Gas-panel builders for chip-making tools need to end a quarter-inch welded gas line on a modular surface-mount base, so that the line can be unbolted for service without cutting it. The product is a small one-port flange block with a tube end. It carries nitrogen, argon, hydrogen, silane, dry chlorine and dry hydrogen bromide.

It bolts to a 1.125 in family base with two M4 threads 21.8 mm apart, centred on a W-seal port. The flange needs the matching port: 7.8 mm across, seat 1 mm below the mating face, sealing line on a 5.4 mm circle. Between the ports lies an annealed 316L gasket, 2 mm thick and 4.57 mm inside. Its guide ring needs 1.1 mm of free depth in the flange.

The line is 316L tube, 6.35 mm outside with a 0.89 mm wall, butt-welded by an orbital head and arriving square to the base. Neighbours stand along both long sides, so tools and test gas reach the block only from the tube side. The gas path must have no step or narrowing.

| Need | Target or limit |
|---|---|
| Yearly volume | 3,000 |
| Footprint | 32 x 11 mm at most |
| Height above base | 19 mm at most |
| Panel's screws | M4 x 14, 7 mm heads, 2 N m; at least 5 mm of thread in the base |
| Straight tube for the weld head | at least 7 mm |
| Pressure | vacuum to 20 bar, factor 4 on yield |
| Sideways push at the weld | 200 N without opening the seal |
| Temperature | -10 to 80 °C; bake at 150 °C |
| Gas-side roughness | Ra 0.13 µm at most |
| Helium leak | 1e-9 standard cm³/s at most, testable when installed |

**Design reasoning**

**What loads this block**

1. **The screws govern, not the gas.** At 2 N m, with a friction factor of 0.2, an M4 screw pulls 2 / (0.2 x 0.004) = 2500 N. Two give 5000 N. Gas at 20 bar acts inside the 5.4 mm sealing circle and lifts with only 46 N. The block is therefore a short beam: the screws pull its ends towards the base while the gasket pushes back in the middle.

2. **The line is the second load.** A 200 N push at the weld tries to rock the block on a 5.4 mm circle. A low block helps, so height is worth saving.

**One piece from weld to seal**

3. **Bar and stub are one piece.** A tube pushed through a plate and welded behind leaves a crevice open to the gas at the port. A tube butt-welded straight to the back of a plate avoids that, but the heat softens the bar where bending stretches it. Cutting both from one piece removes the joint, and the only weld is at the far end of the stub.

4. **The stub copies the tube.** It is 6.35 mm outside with a 0.89 mm wall, so the bore is 4.57 mm and runs straight through to the port. The stub is 9.5 mm long. A 1.5 mm root radius backs the bar under the port and leaves 8 mm straight for the weld head. The weld end stays square and sharp.

**A bar to carry its own screws**

5. **Strain-hardened 316L, 690 MPa yield.** I estimate that about 2000 N a screw sinks the bead before the ends of the mating face land on the base. Half the ring's reaction acts 1.7 mm from the axis, so the moment is 2000 x (10.9 - 1.7) = 18,400 N mm.
   - The screws need 5 mm of thread, which limits the bar to 14 - 5 = 9 mm thick. The footprint limits it to 11 mm wide.
   - Even at those limits, the metal beside the bore and under the port floor is 6.43 x 7.75 mm, and the stress is about 285 MPa. Annealed 316L yields from about 170 MPa.
   - An annealed bead would also be no harder than the gasket and would flatten against it.

6. **Section 10 x 7.5 mm.** The same working gives 5.43 x 6.25 mm of metal, a modulus of 35 mm³ and about 520 MPa. A bar 1 mm thinner would reach about 740 MPa and yield. The 10 mm width leaves 0.5 mm a side within the allowed footprint, and 1.1 mm of wall beside the port.

7. **Length 28.5 mm, bolt holes 4.5 mm.** The holes give the M4 screws 0.25 mm of play all round, so the guide ring centres the port and the screws don't fight it. There is 1.1 mm of metal beyond each hole. The rim of a 7 mm head overhangs the end by 0.15 mm.

**Sinking a bead into the gasket**

8. **A narrow bead, not a flat ring.** A flat ring from 4.57 to 6.3 mm has 14.8 mm² of contact, so all 5000 N gives about 340 MPa. A bead sunk 0.08 mm touches over a width of about 0.41 mm, and 4000 N gives about 570 MPa. That presses the gasket into the fine marks of the surface.

9. **The bead is 0.1 mm high, with a 0.5 mm radius on its inner side.** Its crest lies 0.9 mm below the face. With a similar bead in the base, the crests are 1.8 mm apart when the faces meet, so a 2 mm gasket leaves 0.1 mm a side, shared between the sinking of the bead and the bending of the bar. Outside the crest the bead rounds at 0.15 mm into a 45° slope, which releases the gasket. Lying below the face, the bead can't be scratched when the block is laid on a flat surface.

10. **The bead stands on a 6.3 mm ring.** The ring's flats back the gasket on both sides of the bead and stop it if the gasket is thick. Round the ring the floor drops to 1.25 mm, which clears the 1.1 mm that the guide ring needs. A 0.25 mm chamfer leads the guide in.

**Letting helium reach the joint**

11. **A pocket and a through hole.** A groove across the 1.1 mm side wall would be shorter, but it would open against a neighbour and cut the bar where bending is greatest. Instead, a pocket 3 mm wide and 0.3 mm deep runs from the port to a 2 mm hole, 5.5 mm from the axis. The hole comes out on the back between the stub and a screw head, with 0.8 mm between its chamfered mouth and the head; the mouth just clips the edge of the root radius. It leaves 2.2 mm of metal to the gas bore.

**Making 3,000 a year**

- **Stock:** vacuum-remelted wrought 316L to SEMI F20, sawn with its grain along the bore. Casting or sintering risks pores that leak, hold moisture and polish badly. Hot forging loses the hardening.
- **Milling:** bar, bolt holes, leak hole and pocket, while the stock that becomes the stub is held. The pocket's end radius of 1.5 mm suits a smaller cutter.
- **Turning:** stub and weld end, with the bore drilled and reamed in the same setting, then honed. This asks for a straight bore with no step.
- **Back edges:** chamfered after the stub is turned.
- **Port:** mating face, counterbore, ring and bead are turned last in one chucking, held on the stub. Tool marks then run round the bead, not across it. The groove round the ring is 0.75 mm wide and needs a small tool.
- **Finish:** electropolish, passivate, wash in hot deionised water, dry and double-bag. No tumbling, which would dent the bead.
- **Bought parts:** none in the block. Gasket, guide ring and screws belong to the panel.

**Putting it on the panel**

1. Inspect the bead, face the line tube square and butt it to the stub.
2. Turn the bolt holes to match the base, purge with argon and weld.
3. Put a new gasket and its guide in the base.
4. Lower the block squarely. The faces stand about 0.2 mm apart when the beads touch.
5. Tighten both screws alternately, in small steps, to 2 N m.
6. Test the weld and the seal with helium.

**Check against the brief**

| Target | Verdict |
|---|---|
| 3,000 a year | Suits milling and turning in lots; not costed |
| Footprint 32 x 11 mm | Met: 28.5 x 10 mm; 28.8 mm over the screw heads |
| Height 19 mm | Met: 7.5 + 9.5 = 17 mm |
| Thread in base, 5 mm | Met: 14 - 7.5 = 6.5 mm |
| Straight tube, 7 mm | Met: 9.5 - 1.5 = 8 mm |
| No step or narrowing | Met: 4.57 mm from the weld to the port |
| 20 bar, factor 4 | Met for the gas load: about 6.3 MPa hoop stress at the stub's bore, against 170 / 4 = 42 MPa where the weld anneals it; vacuum loads it less. The screws' load on the bar has no such factor and stays open, as below |
| 200 N at the weld | To be tested, as the seating load is an estimate: 200 x 16.1 / (π x 2.7²) takes 141 N/mm off one side of the bead, which carries 4000 / (π x 5.4) = 236 N/mm. Stub stress is 200 x 8 / 18.4 = 87 MPa |
| -10 to 80 °C, 150 °C bake | To be tested for leakage after baking |
| Ra 0.13 µm | To be tested after polishing |
| Six gases | 316L suits them while the chlorine and hydrogen bromide stay dry |
| Helium leak 1e-9 | Access provided; leak rate to be tested |

**Where the margin is thin**

- The beam working leaves out the stress peak at the lip of the bore. I estimate 650 MPa there when the faces land, against 690 MPa yield. If all 2500 N a screw stayed on the bead, it would be about 810 MPa and that spot would yield locally. A push at the weld along the bar's length adds to this stress and isn't included. The bar must be thickened before release, and the lip worked out again with that push included. At 8.5 mm the beam stress would fall from 520 to about 390 MPa, and the 810 MPa in proportion to about 600 MPa. That still leaves 5.5 mm of thread and a height of 18 mm.
- Seating load depends on the gasket. The 4 kN for 0.08 mm of sink is an estimate, so load and thickness must be confirmed with its supplier.
- A scratched bead can't be repaired in place: the block is cut off and replaced.

design.py (build123d, millimetres) builds the pieces and their assembly, and ends with product, the parts list, where each made piece names the folder of its shop programs. Its other words: bodies: what moves as one, the first standing still; order: each copy with the way it comes from, and how far; stands: false if it is held, hung or bolted down; mounted: what a wall, door or bench holds; part_of: the larger machine; yearly: how many are made in a year; spec: the ratings, loads, sizes and flows of such a product.

FILE: design.py
from math import cos, radians, sin, sqrt, tan

from build123d import *


# Bar: it carries the load of the screws to the bead in bending
LENGTH, WIDTH, THICK = 28.5, 10, 7.5
CORNER_R = 0.3
EDGE_BREAK = 0.1

# Annealed bar would bend under the screws, and its bead would flatten on the gasket
MATERIAL = "stainless steel 316L"  # vacuum remelted to SEMI F20
TEMPER = "strain hardened, yield 690 MPa min"

# Butt-weld stub for 1/4 x 0.035 in tube; its end stays square and sharp for the orbital weld
STUB_D, STUB_LENGTH = 6.35, 9.5
STUB_WALL = 0.89
ROOT_R = 1.5  # backs the bar under the port, and leaves 8 of straight tube for the weld head
BORE_D = STUB_D - 2 * STUB_WALL  # reamed, then honed flush with the tube's bore
HEIGHT = THICK + STUB_LENGTH

# 1.125 in surface-mount W-seal port: counterbore 7.8, gasket seat 1 under the mating face
PORT_D, SEAT_DEPTH = 7.8, 1
PORT_CHAMFER = 0.25  # leads in the gasket's guide ring
RING_D = 6.3  # raised seal ring; its flats back the gasket on both sides of the bead
RELIEF_DEPTH = 1.25  # the floor round the ring clears the guide ring
BEAD_D = 5.4
BEAD_R, BEAD_HEIGHT = 0.5, 0.1  # the arc that sinks into the gasket
BROW_R, FLANK = 0.15, radians(45)  # past its crest it rounds into a slope that releases the gasket
LAND_DROP = 0.02  # the flat outside the bead lies lower than the one inside it
BLEND_R = 0.1  # at the feet of the bead, the edge of the ring and the corners of the floor

# Points of the bead's section, as (radius, z)
CREST = (BEAD_D / 2, BEAD_HEIGHT - SEAT_DEPTH)
INNER_FOOT = (CREST[0] - sqrt(BEAD_R**2 - (BEAD_R - BEAD_HEIGHT) ** 2), -SEAT_DEPTH)
BROW = (CREST[0] + BROW_R * sin(FLANK), CREST[1] - BROW_R * (1 - cos(FLANK)))
LAND_Z = -SEAT_DEPTH - LAND_DROP
OUTER_FOOT = (BROW[0] + (BROW[1] - LAND_Z) / tan(FLANK), LAND_Z)

# Two-bolt flange of the 1.125 in interface: clearance for M4 socket screws, put in from the stub side
BOLT_PITCH, BOLT_D, BOLT_CHAMFER = 21.8, 4.5, 0.3

# Helium leak-test port: pocket and hole vent the room outside the gasket
LEAK_X, LEAK_D = 5.5, 2
POCKET_WIDTH, POCKET_DEPTH = 3, 0.3


def make_flange_block():
    """Origin: the middle of the mating face; the stub points to -z."""
    back = Plane((0, 0, -THICK), x_dir=(1, 0, 0), z_dir=(0, 0, -1))
    with BuildPart() as block:
        # Bar
        with BuildSketch():
            RectangleRounded(LENGTH, WIDTH, CORNER_R)
        extrude(amount=-THICK)
        chamfer(block.edges().filter_by(Plane.XY), EDGE_BREAK)

        # Weld stub
        with BuildSketch(Plane.XY.offset(-THICK)):
            Circle(STUB_D / 2)
        extrude(amount=-STUB_LENGTH)
        fillet(block.edges(Select.LAST).filter_by(GeomType.CIRCLE).sort_by(Axis.Z)[-1], ROOT_R)

        # Seal port and gas passage
        wall, ring = PORT_D / 2, RING_D / 2
        with BuildSketch(Plane.XZ) as port:
            with BuildLine():
                RadiusArc(INNER_FOOT, CREST, BEAD_R)
                RadiusArc(CREST, BROW, BROW_R)
                Polyline(BROW, OUTER_FOOT, (ring, LAND_Z), (ring, -RELIEF_DEPTH), (wall, -RELIEF_DEPTH),
                         (wall, -PORT_CHAMFER), (wall + PORT_CHAMFER, 0), (0, 0), (0, -SEAT_DEPTH), INNER_FOOT)
            make_face()
            fillet([v for v in port.vertices() if v.X > BORE_D / 2 and round(v.Y, 3) <= -SEAT_DEPTH], BLEND_R)
        revolve(axis=Axis.Z, mode=Mode.SUBTRACT)
        Hole(BORE_D / 2)

        # Bolt holes, chamfered at both mouths
        with Locations(Plane.XY, back):
            with GridLocations(BOLT_PITCH, 0, 2, 1):
                CounterSinkHole(BOLT_D / 2, BOLT_D / 2 + BOLT_CHAMFER, THICK, counter_sink_angle=90)

        # Leak-test pocket and hole
        with BuildSketch():
            SlotCenterPoint((LEAK_X / 2, 0), (LEAK_X, 0), POCKET_WIDTH)
        extrude(amount=-POCKET_DEPTH, mode=Mode.SUBTRACT)
        with Locations(back), Locations((LEAK_X, 0)):  # comes out between stub and screw head
            CounterSinkHole(LEAK_D / 2, LEAK_D / 2 + EDGE_BREAK, THICK, counter_sink_angle=90)
    return block.part


if __name__ == "__main__":
    flange_block = make_flange_block()
    assembly = Compound(children=[
        Location((0, 0, HEIGHT)) * flange_block,  # Flange block-1
    ])

RATED_BAR = 20
SCREW_NEWTONS = 2500  # each screw, at 2 N m: about 2000 sinks the bead, the rest clamps the mating face to the base
LINE_NEWTONS = 200  # a hand pushing on the weld end

product = {
    "name": "W-seal surface-mount flange block with 1/4 in weld stub",
    "yearly": 3000,
    "pieces": {"Flange block": {"folder": "flange_block", "material": MATERIAL, "temper": TEMPER,
                                "finish": "polished stainless steel"}},
    "bodies": {"block": ["Flange block-1"]},
    "order": [{"put": ["Flange block-1"]}],
    "stands": False,
    "mounted": ["Flange block-1"],
    "part_of": "surface-mount gas panel",
    "spec": {
        "size": [LENGTH, WIDTH, HEIGHT],
        "grams": 15,
        # The 1.125 in family's two-bolt pattern: one port between two M4, as under one end of a flow controller
        "mates": [["Flange block-1", "MFC down port", [0, 0, HEIGHT], [0, 0, 1]],
                  ["Flange block-1", f"holes {BOLT_PITCH}"],
                  ["Flange block-1", "butt weld 1/4 x 0.035", [0, 0, 0], [0, 0, -1]]],
        "wetted": ["Flange block-1"],
        "vacuum": ["Flange block-1"],
        "meets": ["N2", "Ar", "H2", "SiH4", "dry Cl2", "dry HBr"],
        "bar": RATED_BAR,
        "mbar": 0.001,
        "range_c": [-10, 80],
        "bake_c": 150,
        "loads": [{"in": "Flange block-1", "bar": RATED_BAR},
                  {"on": "Flange block-1", "newtons": LINE_NEWTONS, "way": [0, 1, 0], "at": [0, -STUB_D / 2, 0]},
                  *[{"on": "Flange block-1", "newtons": SCREW_NEWTONS, "way": [0, 0, 1], "at": [x, 0, STUB_LENGTH]}
                    for x in (-BOLT_PITCH / 2, BOLT_PITCH / 2)]],
        "flows": [{"of": "nitrogen", "bar": RATED_BAR, "in": [0, 0, 1], "out": [0, 0, HEIGHT - 2], "bore": 4.3}],
    },
}
